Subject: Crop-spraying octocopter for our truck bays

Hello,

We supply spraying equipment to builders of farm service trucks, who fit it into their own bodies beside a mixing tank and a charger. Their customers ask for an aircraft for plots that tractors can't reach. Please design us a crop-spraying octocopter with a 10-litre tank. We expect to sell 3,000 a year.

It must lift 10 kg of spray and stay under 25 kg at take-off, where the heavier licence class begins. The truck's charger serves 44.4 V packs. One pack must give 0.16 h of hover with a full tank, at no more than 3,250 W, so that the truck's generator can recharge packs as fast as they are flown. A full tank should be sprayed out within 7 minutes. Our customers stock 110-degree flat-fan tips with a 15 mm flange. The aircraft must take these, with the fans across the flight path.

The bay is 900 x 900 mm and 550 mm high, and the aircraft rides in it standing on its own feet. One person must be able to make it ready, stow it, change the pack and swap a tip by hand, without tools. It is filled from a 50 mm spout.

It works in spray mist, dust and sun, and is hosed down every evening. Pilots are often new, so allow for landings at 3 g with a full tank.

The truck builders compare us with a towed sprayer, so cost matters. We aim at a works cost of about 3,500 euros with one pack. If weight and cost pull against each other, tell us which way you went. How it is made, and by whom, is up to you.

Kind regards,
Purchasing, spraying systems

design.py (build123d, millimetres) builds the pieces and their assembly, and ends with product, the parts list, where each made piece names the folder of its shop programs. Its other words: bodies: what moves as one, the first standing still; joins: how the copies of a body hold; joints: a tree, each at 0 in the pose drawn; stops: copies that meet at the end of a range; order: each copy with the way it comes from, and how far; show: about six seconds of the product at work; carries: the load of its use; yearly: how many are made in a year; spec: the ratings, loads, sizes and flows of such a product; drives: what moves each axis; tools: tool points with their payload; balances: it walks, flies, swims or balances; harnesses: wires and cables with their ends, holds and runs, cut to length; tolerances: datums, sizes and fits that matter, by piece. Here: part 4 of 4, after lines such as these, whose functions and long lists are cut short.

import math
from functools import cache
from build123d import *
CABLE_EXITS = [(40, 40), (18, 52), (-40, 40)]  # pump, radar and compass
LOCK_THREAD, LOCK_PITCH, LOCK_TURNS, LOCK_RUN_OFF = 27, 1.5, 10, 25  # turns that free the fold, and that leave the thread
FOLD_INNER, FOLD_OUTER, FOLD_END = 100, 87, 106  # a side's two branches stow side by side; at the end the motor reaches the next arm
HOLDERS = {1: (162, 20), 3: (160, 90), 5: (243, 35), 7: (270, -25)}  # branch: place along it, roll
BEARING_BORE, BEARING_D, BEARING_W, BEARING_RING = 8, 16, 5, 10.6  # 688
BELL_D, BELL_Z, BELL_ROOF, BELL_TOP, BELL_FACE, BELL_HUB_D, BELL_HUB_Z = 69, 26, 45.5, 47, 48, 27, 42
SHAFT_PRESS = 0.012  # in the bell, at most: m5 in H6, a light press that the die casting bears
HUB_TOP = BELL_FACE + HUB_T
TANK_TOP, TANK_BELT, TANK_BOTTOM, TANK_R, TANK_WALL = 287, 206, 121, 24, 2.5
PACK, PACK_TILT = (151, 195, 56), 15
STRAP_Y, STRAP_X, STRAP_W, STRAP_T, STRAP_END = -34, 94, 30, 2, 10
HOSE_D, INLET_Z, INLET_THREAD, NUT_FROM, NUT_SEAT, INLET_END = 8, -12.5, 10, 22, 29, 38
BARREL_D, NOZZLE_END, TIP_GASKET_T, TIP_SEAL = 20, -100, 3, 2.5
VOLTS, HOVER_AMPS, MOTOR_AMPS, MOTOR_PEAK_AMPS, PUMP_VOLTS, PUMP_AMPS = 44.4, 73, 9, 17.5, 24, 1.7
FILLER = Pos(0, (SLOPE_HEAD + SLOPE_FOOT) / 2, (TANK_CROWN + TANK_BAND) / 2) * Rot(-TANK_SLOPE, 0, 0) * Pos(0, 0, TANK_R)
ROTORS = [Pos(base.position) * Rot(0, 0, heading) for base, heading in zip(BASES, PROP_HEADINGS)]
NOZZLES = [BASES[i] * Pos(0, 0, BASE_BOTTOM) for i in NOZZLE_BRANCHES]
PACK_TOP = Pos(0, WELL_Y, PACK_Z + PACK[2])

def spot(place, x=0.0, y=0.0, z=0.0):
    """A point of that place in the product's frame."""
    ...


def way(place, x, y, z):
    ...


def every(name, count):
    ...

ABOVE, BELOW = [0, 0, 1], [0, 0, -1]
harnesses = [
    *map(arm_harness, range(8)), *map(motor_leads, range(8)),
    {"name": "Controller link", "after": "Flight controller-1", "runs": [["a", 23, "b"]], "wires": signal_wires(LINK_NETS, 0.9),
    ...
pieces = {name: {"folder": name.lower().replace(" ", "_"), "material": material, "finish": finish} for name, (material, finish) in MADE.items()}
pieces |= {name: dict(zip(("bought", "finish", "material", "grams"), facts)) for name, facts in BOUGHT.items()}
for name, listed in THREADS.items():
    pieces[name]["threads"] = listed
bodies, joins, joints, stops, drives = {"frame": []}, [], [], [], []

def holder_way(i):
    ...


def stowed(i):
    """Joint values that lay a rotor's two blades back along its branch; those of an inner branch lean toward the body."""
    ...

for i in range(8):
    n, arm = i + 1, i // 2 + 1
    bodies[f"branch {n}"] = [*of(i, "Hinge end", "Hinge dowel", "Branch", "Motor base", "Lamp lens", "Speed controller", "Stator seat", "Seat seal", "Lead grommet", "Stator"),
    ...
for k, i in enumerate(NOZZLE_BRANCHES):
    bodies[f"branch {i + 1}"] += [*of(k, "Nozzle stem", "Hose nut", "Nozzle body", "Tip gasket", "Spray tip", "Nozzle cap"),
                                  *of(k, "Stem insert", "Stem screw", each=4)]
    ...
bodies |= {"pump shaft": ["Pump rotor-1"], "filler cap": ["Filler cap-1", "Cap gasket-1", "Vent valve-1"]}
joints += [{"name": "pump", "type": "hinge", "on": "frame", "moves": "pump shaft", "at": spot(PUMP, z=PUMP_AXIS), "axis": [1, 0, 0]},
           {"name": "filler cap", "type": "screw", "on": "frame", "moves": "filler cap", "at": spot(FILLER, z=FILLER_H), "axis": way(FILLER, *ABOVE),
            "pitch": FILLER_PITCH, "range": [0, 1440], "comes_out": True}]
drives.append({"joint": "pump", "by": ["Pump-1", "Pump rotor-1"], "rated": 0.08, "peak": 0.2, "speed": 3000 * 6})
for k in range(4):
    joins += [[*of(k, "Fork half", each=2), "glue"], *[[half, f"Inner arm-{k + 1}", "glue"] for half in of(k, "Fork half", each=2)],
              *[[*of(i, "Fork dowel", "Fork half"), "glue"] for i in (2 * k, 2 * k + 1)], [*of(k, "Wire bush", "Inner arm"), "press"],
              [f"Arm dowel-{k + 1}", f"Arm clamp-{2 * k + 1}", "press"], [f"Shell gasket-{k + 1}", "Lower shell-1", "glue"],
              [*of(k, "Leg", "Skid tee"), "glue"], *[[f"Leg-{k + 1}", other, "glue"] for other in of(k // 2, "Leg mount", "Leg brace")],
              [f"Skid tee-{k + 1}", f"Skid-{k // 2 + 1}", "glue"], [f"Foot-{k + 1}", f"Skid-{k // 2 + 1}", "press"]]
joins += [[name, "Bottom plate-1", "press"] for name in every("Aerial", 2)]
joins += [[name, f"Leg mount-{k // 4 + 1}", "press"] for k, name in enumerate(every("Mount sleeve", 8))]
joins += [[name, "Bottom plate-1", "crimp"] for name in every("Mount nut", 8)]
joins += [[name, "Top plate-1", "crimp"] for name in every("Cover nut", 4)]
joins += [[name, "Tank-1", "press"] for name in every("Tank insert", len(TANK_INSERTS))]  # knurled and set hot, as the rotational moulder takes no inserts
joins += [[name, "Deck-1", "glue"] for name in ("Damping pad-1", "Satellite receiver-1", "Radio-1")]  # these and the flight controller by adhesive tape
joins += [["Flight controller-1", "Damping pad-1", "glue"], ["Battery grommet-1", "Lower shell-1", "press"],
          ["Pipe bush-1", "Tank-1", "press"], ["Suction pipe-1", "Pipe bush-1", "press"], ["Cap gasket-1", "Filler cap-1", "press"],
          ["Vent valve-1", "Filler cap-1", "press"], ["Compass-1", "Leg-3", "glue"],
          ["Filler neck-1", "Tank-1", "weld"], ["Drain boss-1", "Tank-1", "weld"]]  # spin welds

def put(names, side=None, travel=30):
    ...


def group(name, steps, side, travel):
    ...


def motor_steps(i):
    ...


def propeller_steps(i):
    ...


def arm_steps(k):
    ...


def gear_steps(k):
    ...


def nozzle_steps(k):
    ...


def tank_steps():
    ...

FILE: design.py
order = [
    put("Bottom plate-1"), put(every("Mount nut", 8), BELOW), put(every("Board standoff", 4) + every("Deck standoff", 4), ABOVE),
    put(every("Standoff nut", 8), BELOW), put(every("Aerial", 2), ABOVE, 40),
    put(every("Arm clamp", 8)[::2], ABOVE), put(every("Arm dowel", 4), ABOVE), put("Power board-1", ABOVE), put(every("Board screw", 8)[:4], ABOVE),
    *[step for k in range(4) for step in arm_steps(k)], put(every("Arm clamp", 8)[1::2], ABOVE),
    *group("top plate", [put("Top plate-1"), put(every("Cover nut", 4), ABOVE)], ABOVE, 30),
    put(every("Clamp bolt", 16), ABOVE, 50), put(every("Clamp nut", 16), BELOW),
    put(every("Speed controller", 8), ABOVE, 40), put(every("Controller screw", 16), ABOVE, 40),
    *[step for i in range(8) for step in motor_steps(i)],
    put("Deck-1", ABOVE), put(every("Board screw", 8)[4:] + ["Damping pad-1", "Satellite receiver-1", "Radio-1"], ABOVE), put("Flight controller-1", ABOVE),
    *group("lower shell", [put("Lower shell-1"), put(["Battery grommet-1", *every("Cable grommet", len(CABLE_EXITS))], BELOW),
                           put(every("Shell gasket", 4), ABOVE), *[put(names, [0, -1, 0]) for names in ("Air filter-1", "Grille-1", every("Grille screw", 2))]], BELOW, 60),
    *gear_steps(0), *gear_steps(1), put("Compass-1", [0, 1, 0]), put(every("Hose tee", 2), BELOW), put(every("Tee screw", 2), BELOW), *tank_steps(),
    put(every("Stem insert", 16), BELOW),
    *[step for k in range(4) for step in nozzle_steps(k)],
    put("Upper shell-1", ABOVE, 50), put(every("Cover screw", 4), ABOVE),
    *[put(f"Blade holder-{i // 2 + 1}", holder_way(i), 40) for i in HOLDERS],
    *[step for i in range(8) for step in propeller_steps(i)],
    *group("filler cap", [put("Filler cap-1"), put(["Cap gasket-1", "Vent valve-1"], way(FILLER, *BELOW))], way(FILLER, *ABOVE), 20),
    {"put": ["Battery pack-1", "Pack handle-1", *every("Pack socket", 2)], "from": way(Rot(-PACK_TILT, 0, 0), 0, -1, 0), "travel": 260,
     "turn": {"at": spot(PACK_TOP, y=PACK[1] / 2), "axis": [1, 0, 0], "angle": -PACK_TILT}},  # its nose is lifted by the loop, and it slides out over the rim
    {"put": ["Battery strap-1"], "path": [[0, 0, 16], [0, -STRAP_Y, 0], [320, 0, 0]]}, put(every("Strap screw", 2), ABOVE, 15),
]


at_rest = {name: value for i in range(8) for name, value in stowed(i).items()}
show = [
    {"light": True, "seconds": 0.3},
    {"move": {**{name: value + 1800 for name, value in at_rest.items() if "rotor" in name}, "pump": 1440}, "seconds": 3, "steady": True},
    {"move": {**{name: value for name, value in at_rest.items() if "blade" in name}, **{f"sleeve {n}": 360 * LOCK_TURNS for n in range(1, 9)}}, "seconds": 1},
    {"move": {f"fold {n}": FOLD_INNER for n in (1, 3, 5, 7)}, "seconds": 1},
    {"move": {f"fold {n}": FOLD_OUTER for n in (2, 4, 6, 8)}, "seconds": 1},
]

product = {
    "name": "Crop spraying octocopter, 10 litres",
    "yearly": 3000,
    "pieces": pieces, "bodies": bodies, "joins": joins, "joints": joints, "stops": stops, "drives": drives, "order": order, "show": show,
    "harnesses": harnesses,
    "tolerances": {"Bell": {"features": [{"at": [BEARING_BORE / 2, 0, BELL_HUB_Z], "size": "H6"}]},
                   "Motor shaft": {"features": [{"at": [(BEARING_BORE + SHAFT_PRESS) / 2, 0, BELL_HUB_Z], "size": [-0.006, 0]}]}},
    "balances": True,
    "tools": [{"on": "Tank-1", "at": [0, 0, TANK_BELT], "payload_kg": 10}],
    "carries": [{"on": ["Tank-1"], "newtons": 100}],
    "spec": {
        "grams": 12500,  # 8.8 kg dry and 3.7 kg of battery
        "size": [None, None, 482], "volts": VOLTS, "watts": 3250, "run_hours": 0.16,
        "flows": [{"of": "water", "bar": 4, "in": spot(NOZZLES[0], 2 - INLET_END, 0, INLET_Z), "out": spot(NOZZLES[0], z=NOZZLE_END - 10)}],
        "loads": [{"on": f"Prop hub-{i + 1}", "newtons": 50, "way": ABOVE, "at": spot(ROTORS[i], z=HUB_TOP)} for i in (0, 1)]  # full thrust
                 + [{"in": "Nozzle body-1", "bar": 4}],
    },
}
